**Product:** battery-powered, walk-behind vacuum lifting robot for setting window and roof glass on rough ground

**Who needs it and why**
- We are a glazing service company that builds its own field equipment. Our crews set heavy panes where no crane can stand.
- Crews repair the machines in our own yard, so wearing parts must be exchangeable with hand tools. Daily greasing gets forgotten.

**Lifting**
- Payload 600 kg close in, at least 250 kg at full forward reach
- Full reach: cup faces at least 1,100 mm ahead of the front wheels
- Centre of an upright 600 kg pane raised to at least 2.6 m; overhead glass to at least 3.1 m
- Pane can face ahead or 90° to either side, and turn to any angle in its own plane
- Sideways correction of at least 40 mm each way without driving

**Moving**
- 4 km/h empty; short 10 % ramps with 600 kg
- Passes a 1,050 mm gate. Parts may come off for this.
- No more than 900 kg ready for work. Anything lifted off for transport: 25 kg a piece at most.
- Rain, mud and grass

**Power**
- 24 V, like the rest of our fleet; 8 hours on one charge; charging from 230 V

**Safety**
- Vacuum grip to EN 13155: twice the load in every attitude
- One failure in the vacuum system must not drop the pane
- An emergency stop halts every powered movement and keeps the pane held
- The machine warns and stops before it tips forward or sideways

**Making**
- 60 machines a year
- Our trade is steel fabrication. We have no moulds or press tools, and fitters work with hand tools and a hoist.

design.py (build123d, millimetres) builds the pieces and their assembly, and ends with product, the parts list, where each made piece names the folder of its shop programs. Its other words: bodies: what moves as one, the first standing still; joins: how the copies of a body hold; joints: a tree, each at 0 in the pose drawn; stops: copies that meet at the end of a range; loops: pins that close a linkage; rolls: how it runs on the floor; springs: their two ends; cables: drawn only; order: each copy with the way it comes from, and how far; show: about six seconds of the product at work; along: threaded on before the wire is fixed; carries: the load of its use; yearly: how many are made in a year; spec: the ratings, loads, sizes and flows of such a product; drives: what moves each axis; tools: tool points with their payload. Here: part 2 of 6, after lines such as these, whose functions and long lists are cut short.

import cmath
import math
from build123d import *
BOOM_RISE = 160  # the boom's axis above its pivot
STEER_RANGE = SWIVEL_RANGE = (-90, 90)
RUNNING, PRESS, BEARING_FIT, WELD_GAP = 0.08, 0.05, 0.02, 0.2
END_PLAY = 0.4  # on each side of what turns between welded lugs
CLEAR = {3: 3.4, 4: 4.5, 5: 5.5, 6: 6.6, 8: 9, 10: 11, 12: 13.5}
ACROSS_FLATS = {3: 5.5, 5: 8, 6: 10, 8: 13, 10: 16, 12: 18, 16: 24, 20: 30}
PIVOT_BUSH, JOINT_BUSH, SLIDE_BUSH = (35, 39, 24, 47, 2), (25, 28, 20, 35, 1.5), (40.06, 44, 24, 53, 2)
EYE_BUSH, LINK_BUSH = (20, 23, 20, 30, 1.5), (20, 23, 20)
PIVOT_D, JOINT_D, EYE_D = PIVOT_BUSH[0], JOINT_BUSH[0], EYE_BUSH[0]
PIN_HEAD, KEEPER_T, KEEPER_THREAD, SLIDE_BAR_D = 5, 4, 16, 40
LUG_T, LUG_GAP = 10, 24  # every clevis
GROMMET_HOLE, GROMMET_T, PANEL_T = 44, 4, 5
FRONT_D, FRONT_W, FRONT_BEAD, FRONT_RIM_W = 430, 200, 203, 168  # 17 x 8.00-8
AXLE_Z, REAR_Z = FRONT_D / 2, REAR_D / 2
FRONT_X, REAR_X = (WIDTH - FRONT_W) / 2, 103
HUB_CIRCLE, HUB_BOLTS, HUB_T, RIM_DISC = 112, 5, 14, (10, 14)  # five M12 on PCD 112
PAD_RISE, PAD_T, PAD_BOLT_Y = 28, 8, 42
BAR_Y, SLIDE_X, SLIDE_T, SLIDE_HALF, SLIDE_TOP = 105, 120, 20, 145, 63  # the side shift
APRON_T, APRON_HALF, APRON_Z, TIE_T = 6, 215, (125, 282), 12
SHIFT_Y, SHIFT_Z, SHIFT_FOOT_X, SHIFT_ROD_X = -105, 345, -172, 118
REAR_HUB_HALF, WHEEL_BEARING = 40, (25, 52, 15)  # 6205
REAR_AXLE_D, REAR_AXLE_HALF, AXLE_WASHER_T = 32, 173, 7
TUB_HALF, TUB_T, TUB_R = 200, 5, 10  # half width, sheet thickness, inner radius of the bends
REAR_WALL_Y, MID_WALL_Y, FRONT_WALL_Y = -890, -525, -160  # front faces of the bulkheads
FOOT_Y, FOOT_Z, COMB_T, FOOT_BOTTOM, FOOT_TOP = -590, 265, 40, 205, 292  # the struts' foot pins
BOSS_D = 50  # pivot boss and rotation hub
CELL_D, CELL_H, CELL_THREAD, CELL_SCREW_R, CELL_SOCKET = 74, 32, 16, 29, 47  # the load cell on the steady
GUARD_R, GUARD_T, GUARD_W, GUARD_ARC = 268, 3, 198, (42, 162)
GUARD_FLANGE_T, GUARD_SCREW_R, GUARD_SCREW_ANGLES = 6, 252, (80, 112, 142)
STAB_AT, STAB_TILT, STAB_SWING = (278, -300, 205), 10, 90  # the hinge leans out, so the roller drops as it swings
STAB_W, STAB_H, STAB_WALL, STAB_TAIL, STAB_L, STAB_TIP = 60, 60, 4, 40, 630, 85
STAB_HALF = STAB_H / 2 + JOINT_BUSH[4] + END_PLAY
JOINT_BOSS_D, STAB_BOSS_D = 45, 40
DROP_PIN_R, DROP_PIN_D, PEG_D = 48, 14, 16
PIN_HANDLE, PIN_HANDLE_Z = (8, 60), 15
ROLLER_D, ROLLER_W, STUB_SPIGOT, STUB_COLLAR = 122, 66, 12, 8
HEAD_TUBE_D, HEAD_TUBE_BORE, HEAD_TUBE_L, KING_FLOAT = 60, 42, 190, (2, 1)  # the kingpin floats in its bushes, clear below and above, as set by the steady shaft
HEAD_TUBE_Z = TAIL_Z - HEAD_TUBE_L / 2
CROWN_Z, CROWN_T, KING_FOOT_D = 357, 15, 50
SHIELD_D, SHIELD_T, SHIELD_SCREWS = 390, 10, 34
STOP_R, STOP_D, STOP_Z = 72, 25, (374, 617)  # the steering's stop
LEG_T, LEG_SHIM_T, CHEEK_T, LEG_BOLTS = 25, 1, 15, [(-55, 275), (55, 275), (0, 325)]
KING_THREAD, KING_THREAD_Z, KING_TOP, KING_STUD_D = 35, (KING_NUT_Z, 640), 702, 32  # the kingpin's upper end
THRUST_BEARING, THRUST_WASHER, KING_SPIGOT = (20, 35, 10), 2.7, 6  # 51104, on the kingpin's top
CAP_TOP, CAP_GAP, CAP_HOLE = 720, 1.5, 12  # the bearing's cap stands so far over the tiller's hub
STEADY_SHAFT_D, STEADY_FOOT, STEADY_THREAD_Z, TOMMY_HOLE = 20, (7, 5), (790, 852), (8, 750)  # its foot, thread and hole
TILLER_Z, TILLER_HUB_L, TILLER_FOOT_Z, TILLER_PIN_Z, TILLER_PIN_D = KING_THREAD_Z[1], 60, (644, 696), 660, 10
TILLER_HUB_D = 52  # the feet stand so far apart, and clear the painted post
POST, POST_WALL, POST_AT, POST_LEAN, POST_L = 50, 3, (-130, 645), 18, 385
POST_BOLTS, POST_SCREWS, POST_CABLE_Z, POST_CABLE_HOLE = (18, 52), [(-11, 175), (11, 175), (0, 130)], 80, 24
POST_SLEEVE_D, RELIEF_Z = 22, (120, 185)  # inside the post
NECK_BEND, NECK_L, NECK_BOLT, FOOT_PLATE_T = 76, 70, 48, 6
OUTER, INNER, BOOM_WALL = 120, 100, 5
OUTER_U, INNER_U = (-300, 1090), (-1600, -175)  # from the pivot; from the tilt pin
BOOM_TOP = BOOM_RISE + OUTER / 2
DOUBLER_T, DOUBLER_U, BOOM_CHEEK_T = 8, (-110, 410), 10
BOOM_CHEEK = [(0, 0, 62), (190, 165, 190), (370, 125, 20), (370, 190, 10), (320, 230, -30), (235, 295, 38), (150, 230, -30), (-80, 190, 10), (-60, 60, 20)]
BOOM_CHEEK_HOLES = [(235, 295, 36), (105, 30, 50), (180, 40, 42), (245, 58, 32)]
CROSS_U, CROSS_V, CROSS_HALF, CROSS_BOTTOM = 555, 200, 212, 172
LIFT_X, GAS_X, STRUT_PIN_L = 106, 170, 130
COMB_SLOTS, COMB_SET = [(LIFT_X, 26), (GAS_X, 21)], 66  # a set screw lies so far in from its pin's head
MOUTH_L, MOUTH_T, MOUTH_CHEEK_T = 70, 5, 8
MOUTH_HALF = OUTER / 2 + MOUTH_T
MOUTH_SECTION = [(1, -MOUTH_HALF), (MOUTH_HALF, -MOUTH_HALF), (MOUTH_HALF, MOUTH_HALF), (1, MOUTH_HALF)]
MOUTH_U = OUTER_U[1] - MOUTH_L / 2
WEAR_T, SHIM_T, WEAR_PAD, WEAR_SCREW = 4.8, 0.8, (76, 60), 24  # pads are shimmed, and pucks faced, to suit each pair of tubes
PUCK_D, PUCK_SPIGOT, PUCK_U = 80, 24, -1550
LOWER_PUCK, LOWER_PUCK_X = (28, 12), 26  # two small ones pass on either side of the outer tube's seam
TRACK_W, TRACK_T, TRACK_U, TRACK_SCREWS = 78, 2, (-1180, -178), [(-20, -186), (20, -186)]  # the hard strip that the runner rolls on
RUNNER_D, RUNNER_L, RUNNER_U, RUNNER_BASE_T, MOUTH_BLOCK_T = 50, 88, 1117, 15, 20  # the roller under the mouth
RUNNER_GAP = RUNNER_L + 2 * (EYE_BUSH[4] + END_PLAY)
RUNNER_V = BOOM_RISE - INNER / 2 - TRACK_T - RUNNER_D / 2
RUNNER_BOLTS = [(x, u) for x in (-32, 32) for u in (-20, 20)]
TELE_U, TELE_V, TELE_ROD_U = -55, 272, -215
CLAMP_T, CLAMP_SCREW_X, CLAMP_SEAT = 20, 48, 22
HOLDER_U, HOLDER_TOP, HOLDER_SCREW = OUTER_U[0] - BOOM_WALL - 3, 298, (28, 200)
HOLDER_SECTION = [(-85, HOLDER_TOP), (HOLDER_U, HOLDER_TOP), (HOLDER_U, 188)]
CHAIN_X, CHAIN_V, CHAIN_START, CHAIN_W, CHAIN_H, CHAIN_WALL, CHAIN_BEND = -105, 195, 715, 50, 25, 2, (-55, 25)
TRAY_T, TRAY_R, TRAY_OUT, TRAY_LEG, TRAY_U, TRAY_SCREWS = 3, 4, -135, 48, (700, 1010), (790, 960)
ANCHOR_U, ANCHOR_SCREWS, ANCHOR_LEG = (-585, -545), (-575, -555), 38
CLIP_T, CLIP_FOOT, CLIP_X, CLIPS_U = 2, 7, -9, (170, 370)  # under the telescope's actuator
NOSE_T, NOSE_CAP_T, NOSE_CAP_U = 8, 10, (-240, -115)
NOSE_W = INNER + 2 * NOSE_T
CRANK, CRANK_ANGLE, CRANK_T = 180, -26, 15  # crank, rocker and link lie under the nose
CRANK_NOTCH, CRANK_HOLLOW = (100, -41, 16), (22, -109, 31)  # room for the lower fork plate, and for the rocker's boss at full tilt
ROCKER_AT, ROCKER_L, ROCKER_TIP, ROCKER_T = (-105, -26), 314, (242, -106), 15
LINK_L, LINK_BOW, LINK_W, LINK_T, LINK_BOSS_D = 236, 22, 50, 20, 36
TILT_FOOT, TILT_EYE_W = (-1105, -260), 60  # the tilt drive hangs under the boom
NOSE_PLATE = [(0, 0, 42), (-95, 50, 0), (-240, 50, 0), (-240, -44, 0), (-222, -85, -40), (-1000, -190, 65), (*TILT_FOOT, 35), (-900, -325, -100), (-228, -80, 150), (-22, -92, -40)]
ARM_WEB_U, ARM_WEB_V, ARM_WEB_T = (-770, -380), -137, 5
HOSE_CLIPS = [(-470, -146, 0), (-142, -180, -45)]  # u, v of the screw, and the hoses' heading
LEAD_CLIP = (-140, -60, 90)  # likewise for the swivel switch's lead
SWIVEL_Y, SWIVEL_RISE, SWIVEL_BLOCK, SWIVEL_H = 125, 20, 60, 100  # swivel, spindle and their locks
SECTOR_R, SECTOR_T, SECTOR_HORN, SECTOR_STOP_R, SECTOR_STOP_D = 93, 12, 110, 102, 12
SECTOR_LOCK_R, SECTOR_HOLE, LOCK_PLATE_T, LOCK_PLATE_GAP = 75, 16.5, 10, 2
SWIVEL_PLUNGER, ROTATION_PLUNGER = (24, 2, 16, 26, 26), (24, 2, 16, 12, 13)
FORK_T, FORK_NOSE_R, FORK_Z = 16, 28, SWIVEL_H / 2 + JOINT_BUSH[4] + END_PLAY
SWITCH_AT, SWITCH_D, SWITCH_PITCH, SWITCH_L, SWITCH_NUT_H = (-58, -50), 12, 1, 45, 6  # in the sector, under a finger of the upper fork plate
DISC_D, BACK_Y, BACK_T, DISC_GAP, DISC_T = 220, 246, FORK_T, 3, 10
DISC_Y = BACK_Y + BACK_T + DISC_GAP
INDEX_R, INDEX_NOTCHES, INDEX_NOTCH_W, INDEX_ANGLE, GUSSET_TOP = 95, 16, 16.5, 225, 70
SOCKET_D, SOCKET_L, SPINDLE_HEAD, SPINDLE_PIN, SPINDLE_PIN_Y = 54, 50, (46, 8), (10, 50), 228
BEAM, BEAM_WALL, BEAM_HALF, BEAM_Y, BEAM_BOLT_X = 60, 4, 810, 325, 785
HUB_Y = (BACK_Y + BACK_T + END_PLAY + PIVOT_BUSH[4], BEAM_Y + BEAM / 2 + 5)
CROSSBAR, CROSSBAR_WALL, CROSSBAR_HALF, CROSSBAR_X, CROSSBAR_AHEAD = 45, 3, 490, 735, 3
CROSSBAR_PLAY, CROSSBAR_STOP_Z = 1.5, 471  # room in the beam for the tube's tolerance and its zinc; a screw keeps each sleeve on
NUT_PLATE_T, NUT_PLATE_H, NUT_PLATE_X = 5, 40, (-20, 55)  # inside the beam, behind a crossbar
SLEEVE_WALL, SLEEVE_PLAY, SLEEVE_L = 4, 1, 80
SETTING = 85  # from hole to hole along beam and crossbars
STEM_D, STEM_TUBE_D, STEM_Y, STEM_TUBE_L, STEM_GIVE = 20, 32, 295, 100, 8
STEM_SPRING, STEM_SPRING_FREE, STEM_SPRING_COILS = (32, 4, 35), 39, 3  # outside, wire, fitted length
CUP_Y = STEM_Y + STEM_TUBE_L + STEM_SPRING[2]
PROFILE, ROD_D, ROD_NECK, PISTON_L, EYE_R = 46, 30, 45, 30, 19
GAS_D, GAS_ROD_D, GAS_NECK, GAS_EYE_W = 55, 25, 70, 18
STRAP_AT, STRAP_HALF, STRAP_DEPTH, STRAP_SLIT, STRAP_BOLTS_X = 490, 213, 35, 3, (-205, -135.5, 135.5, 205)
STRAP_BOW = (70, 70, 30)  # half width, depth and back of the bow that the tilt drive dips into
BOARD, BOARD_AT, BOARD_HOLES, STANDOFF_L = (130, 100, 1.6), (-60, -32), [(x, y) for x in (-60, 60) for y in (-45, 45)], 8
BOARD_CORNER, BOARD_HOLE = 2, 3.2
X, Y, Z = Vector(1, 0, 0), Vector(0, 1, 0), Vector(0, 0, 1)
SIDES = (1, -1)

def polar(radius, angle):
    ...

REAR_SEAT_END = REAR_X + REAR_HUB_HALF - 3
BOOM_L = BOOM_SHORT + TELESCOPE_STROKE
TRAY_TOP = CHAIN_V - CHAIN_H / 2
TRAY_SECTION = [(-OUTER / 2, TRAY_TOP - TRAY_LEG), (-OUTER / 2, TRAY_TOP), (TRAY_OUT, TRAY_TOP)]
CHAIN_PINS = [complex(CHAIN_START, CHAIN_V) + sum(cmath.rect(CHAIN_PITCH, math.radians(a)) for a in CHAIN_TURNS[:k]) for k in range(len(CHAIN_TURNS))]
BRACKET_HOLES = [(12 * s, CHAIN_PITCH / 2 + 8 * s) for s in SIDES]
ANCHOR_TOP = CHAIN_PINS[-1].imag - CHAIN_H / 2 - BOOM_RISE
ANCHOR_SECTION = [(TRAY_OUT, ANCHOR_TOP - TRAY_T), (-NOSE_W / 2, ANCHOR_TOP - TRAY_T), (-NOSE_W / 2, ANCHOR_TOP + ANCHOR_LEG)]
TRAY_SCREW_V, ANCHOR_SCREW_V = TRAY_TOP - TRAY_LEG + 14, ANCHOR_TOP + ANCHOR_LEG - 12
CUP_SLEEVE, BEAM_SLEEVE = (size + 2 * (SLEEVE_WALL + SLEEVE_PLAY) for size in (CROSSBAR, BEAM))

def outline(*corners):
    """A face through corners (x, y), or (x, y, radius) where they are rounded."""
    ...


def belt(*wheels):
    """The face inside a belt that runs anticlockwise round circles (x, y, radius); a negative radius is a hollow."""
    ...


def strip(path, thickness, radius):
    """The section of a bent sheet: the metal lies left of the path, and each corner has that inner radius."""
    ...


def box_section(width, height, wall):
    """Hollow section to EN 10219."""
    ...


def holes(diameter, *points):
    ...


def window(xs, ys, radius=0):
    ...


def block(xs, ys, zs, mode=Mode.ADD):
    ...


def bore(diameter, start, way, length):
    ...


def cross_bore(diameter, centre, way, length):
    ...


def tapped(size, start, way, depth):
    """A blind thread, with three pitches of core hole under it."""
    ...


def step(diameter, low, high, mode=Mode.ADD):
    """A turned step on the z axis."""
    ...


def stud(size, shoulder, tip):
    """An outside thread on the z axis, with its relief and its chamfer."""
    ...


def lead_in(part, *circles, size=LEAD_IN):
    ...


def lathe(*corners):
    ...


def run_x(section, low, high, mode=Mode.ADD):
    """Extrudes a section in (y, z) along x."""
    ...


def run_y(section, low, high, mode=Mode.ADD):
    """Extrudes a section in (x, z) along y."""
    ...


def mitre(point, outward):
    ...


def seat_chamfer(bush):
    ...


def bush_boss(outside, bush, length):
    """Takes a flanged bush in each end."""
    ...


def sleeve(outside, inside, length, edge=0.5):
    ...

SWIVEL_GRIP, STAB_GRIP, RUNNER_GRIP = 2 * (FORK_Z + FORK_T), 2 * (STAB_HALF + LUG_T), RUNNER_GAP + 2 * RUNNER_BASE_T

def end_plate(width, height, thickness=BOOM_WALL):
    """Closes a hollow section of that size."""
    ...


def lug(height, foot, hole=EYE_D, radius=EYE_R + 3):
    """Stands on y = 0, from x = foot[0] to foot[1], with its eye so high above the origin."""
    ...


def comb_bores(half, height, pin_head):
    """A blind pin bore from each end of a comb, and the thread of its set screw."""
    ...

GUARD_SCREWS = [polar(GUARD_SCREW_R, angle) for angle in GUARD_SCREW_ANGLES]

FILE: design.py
def make_mudguard_flange():
    first, last = GUARD_SCREW_ANGLES[0] - 7, GUARD_SCREW_ANGLES[-1] + 7
    with BuildPart() as plate:
        with BuildSketch():
            Circle(GUARD_R)
            holes(2 * GUARD_R - 60, (0, 0))
            add(outline((0, 0), polar(2 * GUARD_R, first), polar(2 * GUARD_R, last)), mode=Mode.INTERSECT)
            holes(6, *GUARD_SCREWS)
        extrude(amount=GUARD_FLANGE_T)
    return plate.part


# ================================================================ stabilisers; the hinge is z, the folded arm points to -y
STOP_PEG_AT = -(STAB_W + PEG_D) / 2


def stabiliser_lug(underside):
    """Its straight edge meets the tub; the hinge leans, so the upper lug is the longer."""
    tilt = math.radians(STAB_TILT)
    back = (TUB_HALF - STAB_AT[0] - underside * math.sin(tilt)) / math.cos(tilt)
    with BuildPart() as plate:
        with BuildSketch():
            add(belt((back, 36, 0), (back, -85, 0), (0, -DROP_PIN_R, 18), (DROP_PIN_R, 0, 18), (0, 0, 30)))
            holes(JOINT_D, (0, 0))
            holes(DROP_PIN_D + 0.5, (0, -DROP_PIN_R), (DROP_PIN_R, 0))
        extrude(amount=LUG_T)
    return plate.part


def make_upper_lug():
    return stabiliser_lug(STAB_HALF)


def make_lower_lug():
    return stabiliser_lug(-STAB_HALF - LUG_T)


def make_stabiliser_arm():
    with BuildPart() as tube:
        run_y(box_section(STAB_W, STAB_H, STAB_WALL), -STAB_L - STAB_H, STAB_TAIL)
        mitre((0, -STAB_L, 0), (0, *polar(1, 180 - STAB_TILT / 2)))
        cross_bore(STAB_BOSS_D, (0, 0, 0), Z, STAB_H)
        cross_bore(DROP_PIN_D + 0.5, (0, -DROP_PIN_R, 0), Z, STAB_H)
    return tube.part


def make_stabiliser_tip():
    with BuildPart() as tube:
        run_y(box_section(STAB_W, STAB_H, STAB_WALL), -STAB_TIP, STAB_H)
        mitre((0, 0, 0), (0, *polar(1, STAB_TILT / 2)))
    return tube.part


def make_stabiliser_boss():
    return bush_boss(STAB_BOSS_D - 0.1, JOINT_BUSH, STAB_H)


def make_stub_plate():
    with BuildPart() as plate:
        with BuildSketch():
            RectangleRounded(STAB_W, STAB_H, 2 * STAB_WALL)
            holes(JOINT_D + WELD_GAP, (0, 0))
        extrude(amount=STUB_SPIGOT)
    return plate.part


def make_roller_stub():
    with BuildPart() as stub:
        step(JOINT_D - 0.3, STUB_COLLAR, STUB_COLLAR + ROLLER_W - 10 + 0.5)
        step(36, 0, STUB_COLLAR)
        step(JOINT_D, -STUB_SPIGOT, 0)
        lead_in(stub, (JOINT_D - 0.3, STUB_COLLAR + ROLLER_W - 10 + 0.5), (JOINT_D, -STUB_SPIGOT))
        tapped(8, (0, 0, STUB_COLLAR + ROLLER_W - 10 + 0.5), -Z, KEEPER_THREAD)
    return stub.part


def make_roller():
    with BuildPart() as roller:
        lathe((JOINT_D / 2, 0), (ROLLER_D / 2, 0, 14), (ROLLER_D / 2, ROLLER_W, 14), (JOINT_D / 2, ROLLER_W))
        step(46, ROLLER_W - 10, ROLLER_W, Mode.SUBTRACT)
        lead_in(roller, (JOINT_D, 0), (46, ROLLER_W))
    return roller.part


def make_drop_pin():
    with BuildPart() as pin:
        step(22, 0, 24)
        step(DROP_PIN_D, -STAB_GRIP - 4, 0)
        lead_in(pin, (22, 24), (DROP_PIN_D, -STAB_GRIP - 4), size=2)
        cross_bore(PIN_HANDLE[0], (0, 0, PIN_HANDLE_Z), Y, 22)
    return pin.part


# ================================================================ side shift carriage; the axle is the slide plate's origin
def make_slide_plate():
    """Its top face, with the chamfers for the bushes' flanges, looks outward."""
    with BuildPart() as plate:
        with BuildSketch():
            add(outline((-SLIDE_HALF, -45), (SLIDE_HALF, -45), (SLIDE_HALF, SLIDE_TOP), (-SLIDE_HALF, SLIDE_TOP)))
            window((-66, 66), (-60, PAD_RISE), 4)
            holes(SLIDE_BUSH[1], (BAR_Y, 0), (-BAR_Y, 0))
        extrude(amount=SLIDE_T)
        chamfer([seat.edge() for seat in plate.faces().sort_by(Axis.Z)[-1].inner_wires()], seat_chamfer(SLIDE_BUSH))
        for s in SIDES:
            tapped(10, (s * PAD_BOLT_Y, PAD_RISE, SLIDE_T / 2), Y, 21)
    return plate.part


def make_apron():
    with BuildPart() as plate:
        extrude(outline(*[(s * APRON_HALF, z, 10) for s, z in zip((-1, 1, 1, -1), sorted(APRON_Z * 2))]), APRON_T)
    return plate.part


def make_tie_plate():
    half, low, high, ear = SLIDE_X + SLIDE_T + 4, AXLE_Z - 45, AXLE_Z + SLIDE_TOP, SHIFT_Z + 32
    with BuildPart() as plate:
        extrude(outline((-half, low), (half, low), (half, ear, 5), (SHIFT_ROD_X - 32, ear, 5), (0, high, 20), (-half, high)), TIE_T)
    return plate.part


def make_shift_lug():
    return lug(SHIFT_Y - FRONT_WALL_Y, (-22, 22), 12.5, 18)


def make_carriage_lug():
    return lug(SHIFT_Y + SLIDE_HALF, (-22, 22), 12.5, 18)


def make_slide_bar():
    with BuildPart() as bar:
        step(SLIDE_BAR_D, -TUB_HALF, TUB_HALF)
        for s in SIDES:
            tapped(8, (0, 0, s * TUB_HALF), Z * -s, KEEPER_THREAD)
    return bar.part


# ================================================================ steering; the kingpin is z, the floor z = 0
def make_kingpin():
    """Its top carries the thrust bearing; its nut keeps it in when the tail is lifted, and its foot catches the tail if the load cell is taken off."""
    journal, shoulder = SLIDE_BAR_D - RUNNING, HEAD_TUBE_Z - SLIDE_BUSH[4] - KING_FLOAT[0]
    with BuildPart() as shaft:
        step(KING_FOOT_D, CROWN_Z, shoulder)
        step(journal, shoulder, KING_THREAD_Z[0])
        stud(KING_THREAD, *KING_THREAD_Z)  # M35 x 1.5 for the shaft nut
        step(KING_STUD_D - RUNNING, KING_THREAD_Z[1], KING_TOP)
        step(THRUST_BEARING[0], KING_TOP, KING_TOP + KING_SPIGOT)
        lead_in(shaft, (KING_FOOT_D, CROWN_Z), (journal, KING_THREAD_Z[0]), (KING_STUD_D - RUNNING, KING_TOP), (THRUST_BEARING[0], KING_TOP + KING_SPIGOT))
        cross_bore(TILLER_PIN_D, (0, 0, TILLER_PIN_Z), Y, KING_STUD_D)
    return shaft.part


SHIELD_HOLES = [(s * SHIELD_SCREWS, k * SHIELD_SCREWS) for s in SIDES for k in SIDES]


def make_crown():
    with BuildPart() as plate:
        with BuildSketch():
            RectangleRounded(100, 210, 15)
            holes(KING_FOOT_D + WELD_GAP, (0, 0))
            holes(8, *SHIELD_HOLES)
        extrude(amount=CROWN_T)
    return plate.part


def make_fork_cheek():
    with BuildPart() as plate:
        with BuildSketch():
            add(outline((-95, CROWN_Z), (-85, 245, 20), (85, 245, 20), (95, CROWN_Z)))
            holes(CLEAR[10], *LEG_BOLTS)
        extrude(amount=CHEEK_T)
    return plate.part


def make_leg():
    with BuildPart() as plate:
        with BuildSketch():
            add(outline((-100, CROWN_Z - 10, 5), (-100, 150, 25), (-30, 125, 40), (45, 125, 40), (85, 250, 40), (85, CROWN_Z - 10, 5)))
            holes(10, *LEG_BOLTS)
            holes(REAR_AXLE_D + WELD_GAP, (0, REAR_Z))
        extrude(amount=LEG_T)
    return plate.part


def make_leg_shim():
    """Fills what the leg's plate and the paint leave of the fork's slot; its thickness is chosen to suit."""
    with BuildPart() as shim:
        with BuildSketch():
            add(outline((-80, 255, 10), (80, 255, 10), (80, CROWN_Z - 15, 10), (-80, CROWN_Z - 15, 10)))
            holes(CLEAR[10], *LEG_BOLTS)
        extrude(amount=LEG_SHIM_T)
    return shim.part


def make_rear_axle():
    shoulder = REAR_X - REAR_HUB_HALF
    with BuildPart() as axle:
        step(REAR_AXLE_D, -shoulder, shoulder)
        step(WHEEL_BEARING[0], -REAR_SEAT_END, REAR_SEAT_END)
        for s in SIDES:
            stud(16, s * REAR_SEAT_END, s * REAR_AXLE_HALF)
            lead_in(axle, (WHEEL_BEARING[0], s * REAR_SEAT_END), size=1)
    return axle.part


def make_wheel_spacer():
    return sleeve(REAR_AXLE_D, WHEEL_BEARING[0] + 0.5, 2 * (REAR_HUB_HALF - WHEEL_BEARING[2]))


def make_axle_washer():
    return sleeve(REAR_AXLE_D, 16.5, AXLE_WASHER_T)


def make_shield():
    """Covers the twin wheels; the ends of its slot are the steering's stops."""
    with BuildPart() as disc:
        with BuildSketch():
            Circle(SHIELD_D / 2)
            holes(KING_FOOT_D + 12, (0, 0))
            holes(CLEAR[8], *SHIELD_HOLES)
            overrun = math.degrees(0.5 / STOP_R)
            SlotArc(Edge.make_circle(STOP_R, start_angle=90 + STEER_RANGE[0] + overrun, end_angle=90 + STEER_RANGE[1] - overrun), STOP_D + 1, mode=Mode.SUBTRACT)
        extrude(amount=SHIELD_T)
    return disc.part


def make_tiller_hub():
    with BuildPart() as hub:
        add(sleeve(TILLER_HUB_D, KING_STUD_D, TILLER_HUB_L))
        cross_bore(TILLER_PIN_D, (0, 0, TILLER_PIN_Z - TILLER_Z), Y, TILLER_HUB_D)
    return hub.part


POST_BOLTS_AT = [(POST_AT[0] + polar(along, 90 + POST_LEAN)[0], POST_AT[1] + polar(along, 90 + POST_LEAN)[1]) for along in POST_BOLTS]


def make_tiller_foot():
    low, high = TILLER_FOOT_Z
    with BuildPart() as plate:
        with BuildSketch():
            add(outline((12, low, 4), (12, high, 4), (-80, high, 30), (-125, 716, 15), (-170, 716, 10), (-152, low, 10)))
            holes(CLEAR[10], *POST_BOLTS_AT)
        extrude(amount=FOOT_PLATE_T)
    return plate.part


def make_thrust_cap():
    """Stands still on the thrust bearing's upper washer, and keeps its grease in and the rain out."""
    rim, floor, seat = TILLER_Z + TILLER_HUB_L + CAP_GAP, KING_TOP + THRUST_BEARING[2], THRUST_BEARING[1] + 0.2
    with BuildPart() as cap:
        step(TILLER_HUB_D, rim, CAP_TOP)
        step(CAP_HOLE, rim, CAP_TOP, Mode.SUBTRACT)
        step(seat, rim, floor, Mode.SUBTRACT)
        step(seat + 2, rim, floor - THRUST_WASHER - 1, Mode.SUBTRACT)  # clear of the washer that turns
        lead_in(cap, (TILLER_HUB_D, rim), (TILLER_HUB_D, CAP_TOP), (seat + 2, rim), (seat, floor - THRUST_WASHER - 1), (CAP_HOLE, CAP_TOP), size=0.5)
    return cap.part


def make_steady_shaft():
    """Leads the rear wheels' load from the thrust cap into the load cell. It is screwed through the cell with a tommy bar until a feeler
    gauge finds the float under the kingpin's nut, and locked; it has 4 of travel each way, and its foot may stand 2.5 off centre."""
    foot, depth = STEADY_FOOT
    with BuildPart() as shaft:
        step(foot, CAP_TOP - depth, CAP_TOP)
        step(STEADY_SHAFT_D, CAP_TOP, STEADY_THREAD_Z[0])
        stud(CELL_THREAD, *STEADY_THREAD_Z)
        lead_in(shaft, (foot, CAP_TOP - depth), (STEADY_SHAFT_D, CAP_TOP), (STEADY_SHAFT_D, STEADY_THREAD_Z[0]), size=0.5)
        cross_bore(TOMMY_HOLE[0], (0, 0, TOMMY_HOLE[1]), Y, STEADY_SHAFT_D)
    return shaft.part


def make_post_sleeve():
    """Welded through the post in its chamfers. It stands proud on both sides, so that the bolts clamp solid metal."""
    outside = POST_SLEEVE_D - WELD_GAP
    with BuildPart() as tube:
        step(outside, 0, TILLER_HUB_D)
        step(CLEAR[10], 0, TILLER_HUB_D, Mode.SUBTRACT)
        lead_in(tube, (outside, 0), (outside, TILLER_HUB_D), size=3.5)
        lead_in(tube, (CLEAR[10], 0), (CLEAR[10], TILLER_HUB_D), size=0.3)
    return tube.part


def make_relief_plate():
    """Inside the post; the tiller's cable is tied through its slots."""
    half = POST / 2 - 2 * POST_WALL
    with BuildPart() as plate:
        with BuildSketch():
            add(outline(*[(s * half, RELIEF_Z[k], 3) for s, k in ((-1, 0), (1, 0), (1, 1), (-1, 1))]))
            holes(5, *POST_SCREWS)
            with Locations(*[(8 * s, sum(RELIEF_Z) / 2) for s in SIDES]):
                SlotOverall(14, 6, rotation=90, mode=Mode.SUBTRACT)
        extrude(amount=PANEL_T)
    return plate.part


def make_tiller_post():
    with BuildPart() as tube:
        extrude(box_section(POST, POST, POST_WALL), POST_L + POST)
        mitre((0, 0, POST_L), (0, *polar(1, 90 + NECK_BEND / 2)))
        for z in POST_BOLTS:
            cross_bore(POST_SLEEVE_D, (0, 0, z), X, POST)
        for x, z in POST_SCREWS:
            bore(CLEAR[5], (x, 0, z), -Y, POST)
        bore(POST_CABLE_HOLE, (0, 0, POST_CABLE_Z), -Y, POST)
    return tube.part


def make_tiller_neck():
    with BuildPart() as tube:
        extrude(Plane.XY.offset(-POST) * box_section(POST, POST, POST_WALL), POST + NECK_L)
        mitre((0, 0, 0), (0, *polar(1, 270 - NECK_BEND / 2)))
        cross_bore(CLEAR[8], (0, 0, NECK_BOLT), X, POST)
    return tube.part


# ================================================================ outer boom
def pad_holes():
    """Where the wear pads' screws pass the mouth: (x, u, v) about the boom's axis, and the way out."""
    return [((0, MOUTH_U, k * WEAR_SCREW), X * s) for s in SIDES for k in SIDES] + [((k * WEAR_SCREW, MOUTH_U, 0), Z) for k in SIDES]


def make_outer_tube():
    """Its axis is y; y = 0 lies over the pivot. Its seam, with a bead of up to 2 inside, lies within 8 of the underside's middle,
    where there is no pad or puck, and the track strip passes 3 above the wall."""
    with BuildPart() as tube:
        run_y(box_section(OUTER, OUTER, BOOM_WALL), *OUTER_U)
        for start, way in pad_holes():
            bore(8, start, way, OUTER)
        for u in CLIPS_U:
            bore(4, (CLIP_X, u, 0), Z, OUTER)
        for u in TRAY_SCREWS:
            bore(5, (0, u, TRAY_SCREW_V - BOOM_RISE), -X, OUTER)
    return tube.part


def make_mouth_band():
    """Half of the band round the mouth; the other half is the same piece, turned end for end."""
    with BuildPart() as band:
        run_y(strip(MOUTH_SECTION, MOUTH_T, 2 * BOOM_WALL), -MOUTH_L / 2, MOUTH_L / 2)
        for (x, _, v), way in pad_holes():
            bore(CLEAR[8], (x, 0, v), way, OUTER)
    return band.part


def make_mouth_cheek():
    """Leads the runner's load from the mouth block into the side wall."""
    with BuildPart() as plate:
        with BuildSketch():
            add(outline(*[(s * MOUTH_L / 2, v, 4) for s, v in zip((-1, 1, 1, -1), sorted(2 * (-MOUTH_HALF - MOUTH_BLOCK_T, INNER / 2)))]))
            holes(18, (0, WEAR_SCREW), (0, -WEAR_SCREW))
        extrude(amount=MOUTH_CHEEK_T)
    return plate.part


def make_boom_cap():
    with BuildPart() as plate:
        add(end_plate(OUTER, OUTER))
        for s in SIDES:
            bore(5, (s * HOLDER_SCREW[0], HOLDER_SCREW[1] - BOOM_RISE, 0), Z, BOOM_WALL)
    return plate.part


def make_doubler():
    half = OUTER / 2 - 2 * BOOM_WALL - 2
    with BuildPart() as plate:
        with BuildSketch():
            with Locations((sum(DOUBLER_U) / 2, BOOM_RISE)):
                RectangleRounded(DOUBLER_U[1] - DOUBLER_U[0], 2 * half, 10)
        extrude(amount=DOUBLER_T)
    return plate.part


def make_boom_cheek():
    with BuildPart() as plate:
        with BuildSketch():
            add(belt(*BOOM_CHEEK))
            for u, v, diameter in [(0, 0, PIVOT_D), *BOOM_CHEEK_HOLES]:
                holes(diameter, (u, v))
        extrude(amount=BOOM_CHEEK_T)
    return plate.part


CROSS_TOP = TELE_V - PROFILE / 2


def make_crosshead():
    half = [(CROSS_HALF, CROSS_BOTTOM, 5), (CROSS_HALF, CROSS_TOP - 16, 8), (75, CROSS_TOP)]
    with BuildPart() as comb:
        with BuildSketch():
            add(outline(*half, *[(-x, *rest) for x, *rest in half[::-1]]))
            window((-OUTER / 2 - WELD_GAP, OUTER / 2 + WELD_GAP), (0, BOOM_TOP), 8)
            for s in SIDES:
                for x, width in COMB_SLOTS:
                    window((s * x - width / 2, s * x + width / 2), (0, CROSS_V + 20), 4)
        extrude(amount=COMB_T)
        comb_bores(CROSS_HALF, CROSS_V, CROSS_HALF)
        for s in SIDES:
            tapped(8, (s * CLAMP_SCREW_X, CROSS_TOP, COMB_T / 2), -Y, 16)
    return comb.part


def make_boom_lug():
    return lug(TELE_V - BOOM_TOP, (-110, 30))


def make_actuator_clamp():
    """Stands 0.5 clear of the crosshead, so that its screws squeeze the actuator."""
    half = [(66, 0.5), (66, CLAMP_SEAT, 3), (36, CLAMP_SEAT, 3), (33, PROFILE + 10, 6)]
    with BuildPart() as clamp:
        with BuildSketch():
            add(outline(*half, *[(-x, *rest) for x, *rest in half[::-1]]))
            window((-PROFILE / 2 - 0.2, PROFILE / 2 + 0.2), (-10, PROFILE), 3)
        extrude(amount=CLAMP_T)
        for s in SIDES:
            bore(CLEAR[8], (s * CLAMP_SCREW_X, CLAMP_SEAT, CLAMP_T / 2), -Y, CLAMP_SEAT)
    return clamp.part


def pad_plate(thickness):
    """Two nylon screws in the tube's wall peg it; they wear with the pad, and can't score the inner boom."""
    with BuildPart() as pad:
        with BuildSketch():
            RectangleRounded(*WEAR_PAD, 6)
            holes(8.3, (WEAR_SCREW, 0), (-WEAR_SCREW, 0))
        extrude(amount=thickness)
    return pad.part


def make_wear_pad():
    return pad_plate(WEAR_T - SHIM_T)


def make_pad_shim():
    return pad_plate(SHIM_T)


def wear_puck(diameter, spigot):
    with BuildPart() as puck:
        step(diameter, 0, WEAR_T)
        step(spigot - 0.1, -8, 0)
        lead_in(puck, (diameter, WEAR_T), (spigot - 0.1, -8), size=1)
    return puck.part


def make_wear_puck():
    return wear_puck(PUCK_D, PUCK_SPIGOT)


def make_lower_puck():
    return wear_puck(*LOWER_PUCK)


RUNNER_BASE_V = BOOM_RISE - MOUTH_HALF - MOUTH_BLOCK_T - RUNNER_BASE_T


def runner_plate(width, thickness, hole):
    with BuildPart() as plate:
        with BuildSketch():
            Rectangle(width, MOUTH_L)
            holes(hole, *RUNNER_BOLTS)
        extrude(amount=thickness)
    return plate.part


def make_mouth_block():
    """Welded under the mouth, between its cheeks."""
    return runner_plate(2 * MOUTH_HALF, MOUTH_BLOCK_T, 12)


def make_runner_base():
    return runner_plate(RUNNER_GAP, RUNNER_BASE_T, CLEAR[12])


def make_runner_lug():
    """Its top edge bears on the mouth block."""
    low, high, rear = RUNNER_BASE_V - 6, RUNNER_BASE_V + RUNNER_BASE_T, OUTER_U[1] - MOUTH_L
    with BuildPart() as plate:
        with BuildSketch():
            add(belt((rear, high, 0), (rear, low, 0), (RUNNER_U - 8, RUNNER_BASE_V, 20), (RUNNER_U, RUNNER_V, 20), (OUTER_U[1], high + 6, -6)))
            holes(EYE_D, (RUNNER_U, RUNNER_V))
        extrude(amount=RUNNER_BASE_T)
    return plate.part


def make_runner():
    """The roller under the mouth."""
    return bush_boss(RUNNER_D, EYE_BUSH, RUNNER_L)


def make_pendant_holder():
    """The pendant's magnets hold it on top; spare cord is wound on the horns."""
    with BuildPart() as sheet:
        run_x(strip(HOLDER_SECTION, TRAY_T, TRAY_R), -42, 42)
        block((-66, 105), (HOLDER_U, HOLDER_U + TRAY_T), (232, 250))
        for s in SIDES:
            bore(CLEAR[5], (s * HOLDER_SCREW[0], HOLDER_U, HOLDER_SCREW[1]), Y, TRAY_T)
    return sheet.part


def make_chain_tray():
    with BuildPart() as sheet:
        run_y(strip(TRAY_SECTION, TRAY_T, TRAY_R), *TRAY_U)
        for u in TRAY_SCREWS:
            bore(CLEAR[5], (0, u, TRAY_SCREW_V), -X, OUTER)
        for x, u in BRACKET_HOLES:
            bore(CLEAR[5], (CHAIN_X + x, CHAIN_START + u, TRAY_TOP), -Z, TRAY_T)
    return sheet.part

def make_chain_anchor():
    with BuildPart() as sheet:
        run_y(strip(ANCHOR_SECTION, TRAY_T, TRAY_R), *ANCHOR_U)
        for u in ANCHOR_SCREWS:
            bore(CLEAR[6], (0, u, ANCHOR_SCREW_V), -X, OUTER)
        for x, u in BRACKET_HOLES:
            bore(CLEAR[5], (CHAIN_X - x, CHAIN_PINS[-1].real - u - BOOM_L, ANCHOR_TOP), -Z, TRAY_T)
    return sheet.part


def make_strut_strap():
    """Ties actuators and gas springs together; it is slit from both ends, and screws draw the slits shut."""
    bow, depth, back = STRAP_BOW
    half = [(bow + 18, -depth - back, 10), (LIFT_X + 16, -STRAP_DEPTH, 6), (STRAP_HALF, -STRAP_DEPTH, 3), (STRAP_HALF, STRAP_DEPTH, 3), (bow, STRAP_DEPTH, 3), (bow, -depth, 15)]
    with BuildPart() as bar:
        with BuildSketch():
            add(outline(*half, *[(-x, *rest) for x, *rest in half[::-1]]))
            for s in SIDES:
                window((s * (LIFT_X - PROFILE / 2 - 0.1), s * (LIFT_X + PROFILE / 2 + 0.1)), (-PROFILE / 2, PROFILE / 2), 4)
                holes(GAS_D + 0.1, (s * GAS_X, 0))
                window((s * LIFT_X, s * (STRAP_HALF + 1)), (-STRAP_SLIT / 2, STRAP_SLIT / 2))
        extrude(amount=CLAMP_T)
        for x in STRAP_BOLTS_X:
            cross_bore(CLEAR[6], (x, 0, CLAMP_T / 2), Y, 2 * STRAP_DEPTH)
    return bar.part


# ================================================================ inner boom and tilt linkage; the tilt pin is the origin
def make_inner_tube():
    with BuildPart() as tube:
        run_y(box_section(INNER, INNER, BOOM_WALL), *INNER_U)
        for way in (X, -X, Z):
            bore(PUCK_SPIGOT, (0, PUCK_U, 0), way, INNER)
        for s in SIDES:
            bore(LOWER_PUCK[1], (s * LOWER_PUCK_X, PUCK_U, 0), -Z, INNER)
        for x, u in TRACK_SCREWS:
            bore(5, (x, u, 0), -Z, INNER)
    return tube.part


def make_track_strip():
    """Hard rolled, and bonded to the bare underside of the inner tube."""
    with BuildPart() as track:
        with BuildSketch():
            with Locations((0, sum(TRACK_U) / 2)):
                RectangleRounded(TRACK_W, TRACK_U[1] - TRACK_U[0], 4)
            holes(CLEAR[5], *TRACK_SCREWS)
        extrude(amount=TRACK_T)
    return track.part


def make_inner_cap():
    return end_plate(INNER, INNER)


def make_nose_plate():
    with BuildPart() as plate:
        with BuildSketch():
            add(belt(*NOSE_PLATE))
            holes(JOINT_D, (0, 0), ROCKER_AT, TILT_FOOT)
            holes(6, *[(u, ANCHOR_SCREW_V) for u in ANCHOR_SCREWS])
            holes(4, *[clip[:2] for clip in (*HOSE_CLIPS, LEAD_CLIP)])
        extrude(amount=NOSE_T)
    return plate.part


def make_nose_cap():
    with BuildPart() as plate:
        block((-NOSE_W / 2, NOSE_W / 2), NOSE_CAP_U, (0, NOSE_CAP_T))
    return plate.part


def make_nose_lug():
    return lug(TELE_V - BOOM_RISE - INNER / 2 - NOSE_CAP_T, (-24, 45))


def make_arm_web():
    with BuildPart() as plate:
        block((-INNER / 2, INNER / 2), ARM_WEB_U, (0, ARM_WEB_T))
    return plate.part


def make_arm_spacer():
    return sleeve(36, JOINT_D + 0.5, (INNER - TILT_EYE_W) / 2 - END_PLAY)


JOINT_BOSS_L = INNER - 2 * (JOINT_BUSH[4] + END_PLAY)


def make_joint_boss():
    return bush_boss(JOINT_BOSS_D, JOINT_BUSH, JOINT_BOSS_L)


def make_rocker():
    with BuildPart() as plate:
        with BuildSketch():
            add(belt((0, 0, 35), (115, -102, -60), (*ROCKER_TIP, 24), (ROCKER_L, 0, 24), (112, 48, -48)))
            holes(JOINT_BOSS_D + WELD_GAP, (0, 0))
            holes(EYE_D, (ROCKER_L, 0), ROCKER_TIP)
        extrude(amount=ROCKER_T)
    return plate.part


def make_curved_link():
    with BuildPart() as plate:
        with BuildSketch():
            SlotArc(Edge.make_three_point_arc((0, 0), (LINK_L / 2, LINK_BOW), (LINK_L, 0)), LINK_W)
            holes(LINK_BOSS_D + WELD_GAP, (0, 0))
            holes(LINK_BUSH[1], (LINK_L, 0))
        extrude(amount=LINK_T)
    return plate.part


LINK_BOSS_L = SWIVEL_BLOCK - 2 * (EYE_BUSH[4] + END_PLAY)


def make_link_boss():
    return bush_boss(LINK_BOSS_D, EYE_BUSH, LINK_BOSS_L)


# ================================================================ head
def make_crank_plate():
    """Joins the tilt boss, the side of the swivel block and the link's pin; its ear takes a crane hook."""
    (notch_y, notch_z, notch_r), (*hollow, hollow_r) = CRANK_NOTCH, CRANK_HOLLOW
    front, low, high, eye, ear = SWIVEL_Y + 15, notch_z + notch_r, 50, polar(CRANK, CRANK_ANGLE), (0, 65)
    with BuildPart() as plate:
        with BuildSketch():
            add(belt((0, 0, 34), (*hollow, -hollow_r), (95, -88, 35), (*eye, 22), (notch_y, notch_z, -notch_r), (front, low, 0), (front, high, 0), (72, high, 0), (*ear, 20)))
            holes(JOINT_BOSS_D + WELD_GAP, (0, 0))
            holes(EYE_D, eye)
            holes(18, ear)
        extrude(amount=CRANK_T)
    return plate.part


def make_swivel_block():
    with BuildPart() as post:
        Box(SWIVEL_BLOCK, SWIVEL_BLOCK, SWIVEL_H)
        Hole(JOINT_BUSH[1] / 2)
        lead_in(post, *[(JOINT_BUSH[1], s * SWIVEL_H / 2) for s in SIDES], size=seat_chamfer(JOINT_BUSH))
    return post.part


def make_sector():
    """Lock holes every 45 degrees; its two horns are the swivel's stops, and its ear holds the swivel switch."""
    face, back = -SECTOR_STOP_D / 2, -28
    with BuildPart() as plate:
        with BuildSketch():
            Circle(SECTOR_R)
            window((-SECTOR_HORN, SECTOR_HORN), (-SECTOR_HORN, face))
            add(outline((-SECTOR_HORN, back, 4), (SECTOR_HORN, back, 4), (SECTOR_HORN, face), (-SECTOR_HORN, face)))
            add(belt((*SWITCH_AT, 13), (SWITCH_AT[0] + 20, back, 0), (SWITCH_AT[0] - 20, back, 0)))
            holes(SWITCH_D, SWITCH_AT)
            window((-SWIVEL_BLOCK / 2 - WELD_GAP, SWIVEL_BLOCK / 2 + WELD_GAP), (-SECTOR_HORN, SWIVEL_BLOCK / 2))
            holes(SECTOR_HOLE, *[polar(SECTOR_LOCK_R, angle) for angle in range(0, 181, 45)])
        extrude(amount=SECTOR_T)
    return plate.part


def make_lock_plate():
    """Lies under the sector and takes the plunger's tip, so that the pin is in double shear."""
    with BuildPart() as plate:
        with BuildSketch():
            add(belt((40, BACK_Y - SWIVEL_Y, 0), (-40, BACK_Y - SWIVEL_Y, 0), (0, SECTOR_LOCK_R, 20)))
            holes(SWIVEL_PLUNGER[2], (0, SECTOR_LOCK_R))
        extrude(amount=LOCK_PLATE_T)
    return plate.part


def fork_plate(locking):
    with BuildPart() as plate:
        with BuildSketch():
            add(belt((48, BACK_Y - SWIVEL_Y, 0), (-48, BACK_Y - SWIVEL_Y, 0), (0, 0, FORK_NOSE_R)))
            if locking:
                add(belt((0, 0, 18), (*SWITCH_AT, SWITCH_D / 2)))  # covers the swivel switch while the head is straight
                holes(SWIVEL_PLUNGER[0], (0, SECTOR_LOCK_R))
                holes(SECTOR_STOP_D, (0, SECTOR_STOP_R))
            holes(JOINT_D, (0, 0))
        extrude(amount=FORK_T)
    return plate.part


def make_upper_fork_plate():
    return fork_plate(True)


def make_lower_fork_plate():
    return fork_plate(False)


def make_back_disc():
    with BuildPart() as disc:
        with BuildSketch():
            Circle(DISC_D / 2)
            add(belt((*polar(INDEX_R, INDEX_ANGLE), ROTATION_PLUNGER[0]), (0, 0, INDEX_R)))  # metal round the plunger's thread
            holes(SOCKET_D + WELD_GAP, (0, 0))
            holes(ROTATION_PLUNGER[0], polar(INDEX_R, INDEX_ANGLE))
        extrude(amount=BACK_T)
    return disc.part


def make_spindle_socket():
    with BuildPart() as socket:
        add(sleeve(SOCKET_D, PIVOT_D, SOCKET_L))
        cross_bore(SPINDLE_PIN[0], (0, 0, BACK_Y + BACK_T - SPINDLE_PIN_Y), Y, SOCKET_D)
    return socket.part


SHOULDER_Y, SOCKET_BACK = HUB_Y[1] + PIVOT_BUSH[4] + END_PLAY, BACK_Y + BACK_T - SOCKET_L
SPINDLE_L, SPINDLE_THREAD = SHOULDER_Y - SOCKET_BACK, 33


def make_spindle():
    """A cross pin keeps it from turning. Nut and washer tighten on its shoulder, and leave the hub its end play."""
    with BuildPart() as spindle:
        step(SPINDLE_HEAD[0], 0, SPINDLE_HEAD[1])
        step(PIVOT_D - RUNNING, -SPINDLE_L, 0)
        stud(20, -SPINDLE_L, -SPINDLE_L - SPINDLE_THREAD)
        lead_in(spindle, SPINDLE_HEAD, (PIVOT_D - RUNNING, -SPINDLE_L), size=1)
        cross_bore(SPINDLE_PIN[0], (0, 0, SOCKET_BACK - SPINDLE_PIN_Y), Y, PIVOT_D)
    return spindle.part


def make_spindle_washer():
    with BuildPart() as disc:
        with BuildSketch():
            Circle(SOCKET_D / 2 - 2)
            holes(21, (0, 0))
        extrude(amount=5)
    return disc.part


def make_index_disc():
    with BuildPart() as disc:
        with BuildSketch():
            Circle(DISC_D / 2)
            holes(BOSS_D + 0.1, (0, 0))
            with PolarLocations(DISC_D / 2, INDEX_NOTCHES):
                SlotCenterToCenter(DISC_D - 2 * INDEX_R, INDEX_NOTCH_W, mode=Mode.SUBTRACT)
        extrude(amount=DISC_T)
    return disc.part


def make_hub():
    return bush_boss(BOSS_D - 0.1, PIVOT_BUSH, HUB_Y[1] - HUB_Y[0])


def make_gusset():
    """Ties the index disc to the beam's top or underside."""
    with BuildPart() as plate:
        face, seat = DISC_Y + DISC_T, BEAM / 2
        extrude(outline((face, seat), (BEAM_Y + 20, seat), (BEAM_Y + 20, seat + 6), (face + 8, GUSSET_TOP), (face, GUSSET_TOP)), 8)
    return plate.part


def crossbar_windows():
    with BuildSketch() as windows:
        with Locations(*[(s * CROSSBAR_X, CROSSBAR_AHEAD - CROSSBAR_PLAY / 2) for s in SIDES]):
            RectangleRounded(CROSSBAR + CROSSBAR_PLAY, CROSSBAR + CROSSBAR_PLAY, 5.5)
    return windows.sketch


def make_beam():
    with BuildPart() as tube:
        run_x(box_section(BEAM, BEAM, BEAM_WALL), -BEAM_HALF, BEAM_HALF)
        cross_bore(BOSS_D, (0, 0, 0), Y, BEAM)
        extrude(crossbar_windows(), BEAM, both=True, mode=Mode.SUBTRACT)
        for s in SIDES:
            bore(10, (s * CROSSBAR_X, 0, 0), -Y, BEAM)
            cross_bore(CLEAR[10], (s * BEAM_BOLT_X, 0, 0), Z, BEAM)
            for k in range(3, 8):
                bore(CLEAR[10], (s * k * SETTING, 0, 0), Z * s, BEAM)
    return tube.part


def make_nut_plate():
    """Doubles the beam's wall, and is tapped in line with it; outside, the sleeves must pass."""
    with BuildPart() as plate:
        with BuildSketch():
            add(outline(*[(NUT_PLATE_X[k], s * NUT_PLATE_H / 2, 3) for k, s in ((0, -1), (1, -1), (1, 1), (0, 1))]))
            holes(10, (0, 0))
        extrude(amount=NUT_PLATE_T)
    return plate.part


def make_crossbar():
    """A clamp screw passes a hole in its rear wall, and presses on its front wall: it is pegged and clamped at once."""
    with BuildPart() as tube:
        extrude(box_section(CROSSBAR, CROSSBAR, CROSSBAR_WALL), CROSSBAR_HALF, both=True)
        for k in range(-5, 6):
            bore(CLEAR[10], (0, 0, k * SETTING), -Y, CROSSBAR)
        for s in SIDES:
            bore(5, (0, 0, s * CROSSBAR_STOP_Z), -Y, CROSSBAR)
    return tube.part


def clamp_sleeve(size):
    """Slides on a bar along z; its screw comes from -y."""
    with BuildPart() as tube:
        extrude(box_section(size, size, SLEEVE_WALL), SLEEVE_L / 2, both=True)
        bore(CLEAR[10], (0, 0, 0), -Y, size)
    return tube.part


def make_cup_sleeve():
    return clamp_sleeve(CUP_SLEEVE)


def make_beam_sleeve():
    return clamp_sleeve(BEAM_SLEEVE)


def make_stem_tube():
    return sleeve(STEM_TUBE_D, STEM_D + 0.5, STEM_TUBE_L)


STEM_L, STEM_THREADS = CUP_Y - STEM_Y, (26, 29)


def make_stem():
    """M16 at both ends: the nut behind the tube, the cup in front. The collar guides the spring and ends its travel."""
    collar = STEM_SPRING[0] - 2 * STEM_SPRING[1] - 0.6
    with BuildPart() as stem:
        step(STEM_D, 0, STEM_L)
        step(collar, STEM_TUBE_L + STEM_GIVE, STEM_L)
        stud(16, 0, -STEM_THREADS[0])
        stud(16, STEM_L, STEM_L + STEM_THREADS[1])
        lead_in(stem, (STEM_D, 0), (collar, STEM_L), size=0.3)
    return stem.part


def make_stem_spring():
    outside, wire, length = STEM_SPRING
    with BuildPart() as spring:
        step(outside, 0, length)
        step(outside - 2 * wire, 0, length, Mode.SUBTRACT)
    return spring.part


def make_control_board():
    with BuildPart() as board:
        with BuildSketch():
            RectangleRounded(*BOARD[:2], BOARD_CORNER)
            holes(BOARD_HOLE, *BOARD_HOLES)
        extrude(amount=BOARD[2])
    return board.part


# ================================================================ standard parts
def hexagon(size, low, high, mode=Mode.ADD):
    with BuildSketch(Plane.XY.offset(low)) as flats:
        RegularPolygon(size / 2, 6, major_radius=False)
    extrude(flats.sketch, high - low, mode=mode)


def make_cap_screw(size, length):
    with BuildPart() as screw:
        step({3: 5.5, 4: 7, 5: 8.5, 6: 10, 8: 13}[size], 0, size)
        step(size, -length, 0)
        hexagon(0.8 * size, 0.45 * size, size, Mode.SUBTRACT)
    return screw.part


def make_button_screw(size, length):
    head, height = {4: 7.6, 5: 9.5, 6: 10.5, 8: 14}[size], 0.55 * size
    with BuildPart() as screw:
        lathe((0, -length), (size / 2, -length), (size / 2, 0), (head / 2, 0), (head / 2, 0.25 * height), (0.3 * head, height), (0, height))
        hexagon(0.62 * size, 0.2 * height, height, Mode.SUBTRACT)
    return screw.part


def make_hex_bolt(size, length):
    with BuildPart() as bolt:
        hexagon(ACROSS_FLATS[size], 0, {8: 5.3, 10: 6.4, 12: 7.5}[size])
        step(size, -length, 0)
    return bolt.part


def make_set_screw(size, length, dog=0):
    with BuildPart() as screw:
        step(size, dog - length, 0)
        step(5.5, -length, 0)
        hexagon(size / 2, -size / 2, 0, Mode.SUBTRACT)
    return screw.part


WELD_NUT_H, STEADY_NUT_H = 8, 14.8


def make_lock_nut(size):
    body, overall = {5: (4.7, 6.2), 6: (5.2, 7), 8: (6.8, 9.2), 10: (8.4, 11.4), 12: (10.8, 14.4), 16: (14.8, 19.6), 20: (18, 24)}[size]
    with BuildPart() as nut:
        hexagon(ACROSS_FLATS[size], 0, body)
        step(0.9 * ACROSS_FLATS[size], body, overall)
        step(size, 0, overall, Mode.SUBTRACT)
    return nut.part


def make_nut(size, across_flats, height):
    with BuildPart() as nut:
        hexagon(across_flats, 0, height)
        step(size, 0, height, Mode.SUBTRACT)
    return nut.part


def make_ring(inside, outside, height):
    """A washer, or one ring of a bearing."""
    with BuildPart() as ring:
        step(outside, 0, height)
        step(inside, 0, height, Mode.SUBTRACT)
    return ring.part


def make_thrust_balls():
    """The thrust bearing's shaft washer with the balls in their cage."""
    inside, outside, height = THRUST_BEARING
    with BuildPart() as lower:
        add(make_ring(inside, outside, THRUST_WASHER))
        add(make_ring(inside + 2, outside - 2, height - THRUST_WASHER))
    return lower.part


def make_dowel(size, length):
    with BuildPart() as dowel:
        step(size, 0, length)
        lead_in(dowel, (size, 0), (size, length))
    return dowel.part


def make_o_ring(inside, cord):
    with BuildPart() as ring:
        Torus((inside + cord) / 2, cord / 2)
    return ring.part


SHAFT_NUT_H = 11


def make_shaft_nut():
    with BuildPart() as nut:
        add(make_ring(KING_THREAD, 52, SHAFT_NUT_H))
        with PolarLocations(26, 4):
            Box(4, 5, 2 * SHAFT_NUT_H, mode=Mode.SUBTRACT)
    return nut.part


def make_standoff():
    with BuildPart() as standoff:
        hexagon(ACROSS_FLATS[3], 0, STANDOFF_L)
        step(3, -5, 0)
        step(3, 1, STANDOFF_L, Mode.SUBTRACT)
    return standoff.part


COLLAR_LEVER, CROSSBAR_LEVER, SLEEVE_LEVER = (8, 20, 32), (10, 63, 60), (10, 80, 60)  # thread, length of the stud and of the handle


def make_clamp_lever(size, length, handle):
    """The tip of its stud is the origin."""
    with BuildPart() as lever:
        step(size, 0, length)
        step(18, length, length + 24)
        run_y(belt((0, length + 15, 7), (handle, length + 20, 4)), -5, 5)
    return lever.part


def make_clip(width, height=10):
    """A one-sided clamp for cables side by side; they run along y, and its screw is z."""
    with BuildPart() as clip:
        run_y(strip([(-CLIP_FOOT, 0), (CLIP_FOOT, 0), (CLIP_FOOT, height), (CLIP_FOOT + width, height)], CLIP_T, 1), -7, 7)
        bore(CLEAR[4], (0, 0, 0), Z, CLIP_T)
    return clip.part


def make_tube_plug(size, wall):
    with BuildPart() as plug:
        with BuildSketch():
            RectangleRounded(size, size, 2 * wall)
        extrude(amount=4)
        with BuildSketch():
            RectangleRounded(size - 2 * wall, size - 2 * wall, wall)
        extrude(amount=-14)
    return plug.part


def make_grommet(hole=GROMMET_HOLE, wall=PANEL_T):
    with BuildPart() as grommet:
        for low in (-2, wall):
            step(hole + 4, low, low + 2)
        step(hole, 0, wall)
        step(hole - 2 * GROMMET_T, -2, wall + 2, Mode.SUBTRACT)
    return grommet.part


def make_gland(radius, diameters, middle):
    """A split grommet: the leads are passed through the hole with their plugs on, and laid into it from the side."""
    with BuildPart() as gland:
        add(make_grommet())
        step(GROMMET_HOLE - GROMMET_T, -2, PANEL_T + 2)
        for k, diameter in enumerate(diameters):
            bore(diameter, (*polar(radius, 360 * k / len(diameters)), -2), Z, PANEL_T + 4)
        if middle:
            step(middle, -2, PANEL_T + 2, Mode.SUBTRACT)
    return gland.part


def make_plunger_body(size, pitch, pin, out, lift):
    """An index plunger: its threaded nose points to -z, and its spring lies inside."""
    top = lift + 17
    with BuildPart() as body:
        step(size, -FORK_T, 0)
        hexagon(size + 3, 0, 8)
        step(size + 2, 8, top)
        step(pin + 0.02, -FORK_T, top, Mode.SUBTRACT)
        step(pin + 4, 4, 8 + lift, Mode.SUBTRACT)
    return body.part


def make_plunger_pin(size, pitch, pin, out, lift):
    top, neck = lift + 18, size / 2
    with BuildPart() as plunger:
        step(pin - RUNNING, -FORK_T - out, top)
        step(pin + 3.8, 4, 8)
        lathe((0, top), (neck, top), (neck, top + 7), (neck + 4.5, top + 13, 3), (neck + 4.5, top + 22, 5), (0, top + 22))
        lead_in(plunger, (pin - RUNNING, -FORK_T - out))
    return plunger.part


def make_lashing_ring():
    """A weld-on D ring under its saddle; it hangs toward -y."""
    with BuildPart() as ring:
        path = (Pos(0, 0, 6) * belt((-14, -9, 9), (0, -32, 23), (14, -9, 9))).outer_wire()
        sweep(Plane(path @ 0, z_dir=path % 0) * Face(Wire.make_circle(5)), path)
        run_x(outline((-13, 0), (13, 0), (9, 15, 6), (-9, 15, 6)), -14, 14)
    return ring.part


# ================================================================ wheels; the axle is z, outboard is +z
def tyre(diameter, width, bead, rim_width, lugs):
    r, w, seat, half = diameter / 2, width / 2, bead / 2, rim_width / 2
    side = [(seat, half), (seat + 10, half), (seat + 0.45 * (r - seat), w, 40), (r - 8, w - 3, 0.26 * w), (r, 0.35 * w)]
    with BuildPart() as rubber:
        lathe(*side, *[(x, -z, *rest) for x, z, *rest in side[::-1]])
        for z in (-0.55 * w, -0.18 * w, 0.18 * w, 0.55 * w):  # the tread's blocks lie between straight grooves
            add(make_ring(diameter - 18, diameter + 2, 4).moved(Pos(0, 0, z - 2)), mode=Mode.SUBTRACT)
        for s in SIDES:
            with Locations((0, 0, s * 0.62 * w)), PolarLocations(r, lugs, 90 / lugs * s):
                Box(26, 6, 0.8 * w, mode=Mode.SUBTRACT)
    return rubber.part


def rim_barrel(bead, rim_width):
    seat, half = bead / 2, rim_width / 2
    side = [(seat, half), (seat + 9, half), (seat + 9, half + 5), (seat - 4, half + 5, 5), (seat - 4, half - 18), (seat - 14, half - 28)]
    lathe(*side, *[(x, -z, *rest) for x, z, *rest in side[::-1]])


HUB_HOLES = [polar(HUB_CIRCLE / 2, 90 + k * 360 / HUB_BOLTS) for k in range(HUB_BOLTS)]


def make_front_tyre():
    return tyre(FRONT_D, FRONT_W, FRONT_BEAD, FRONT_RIM_W, 36)
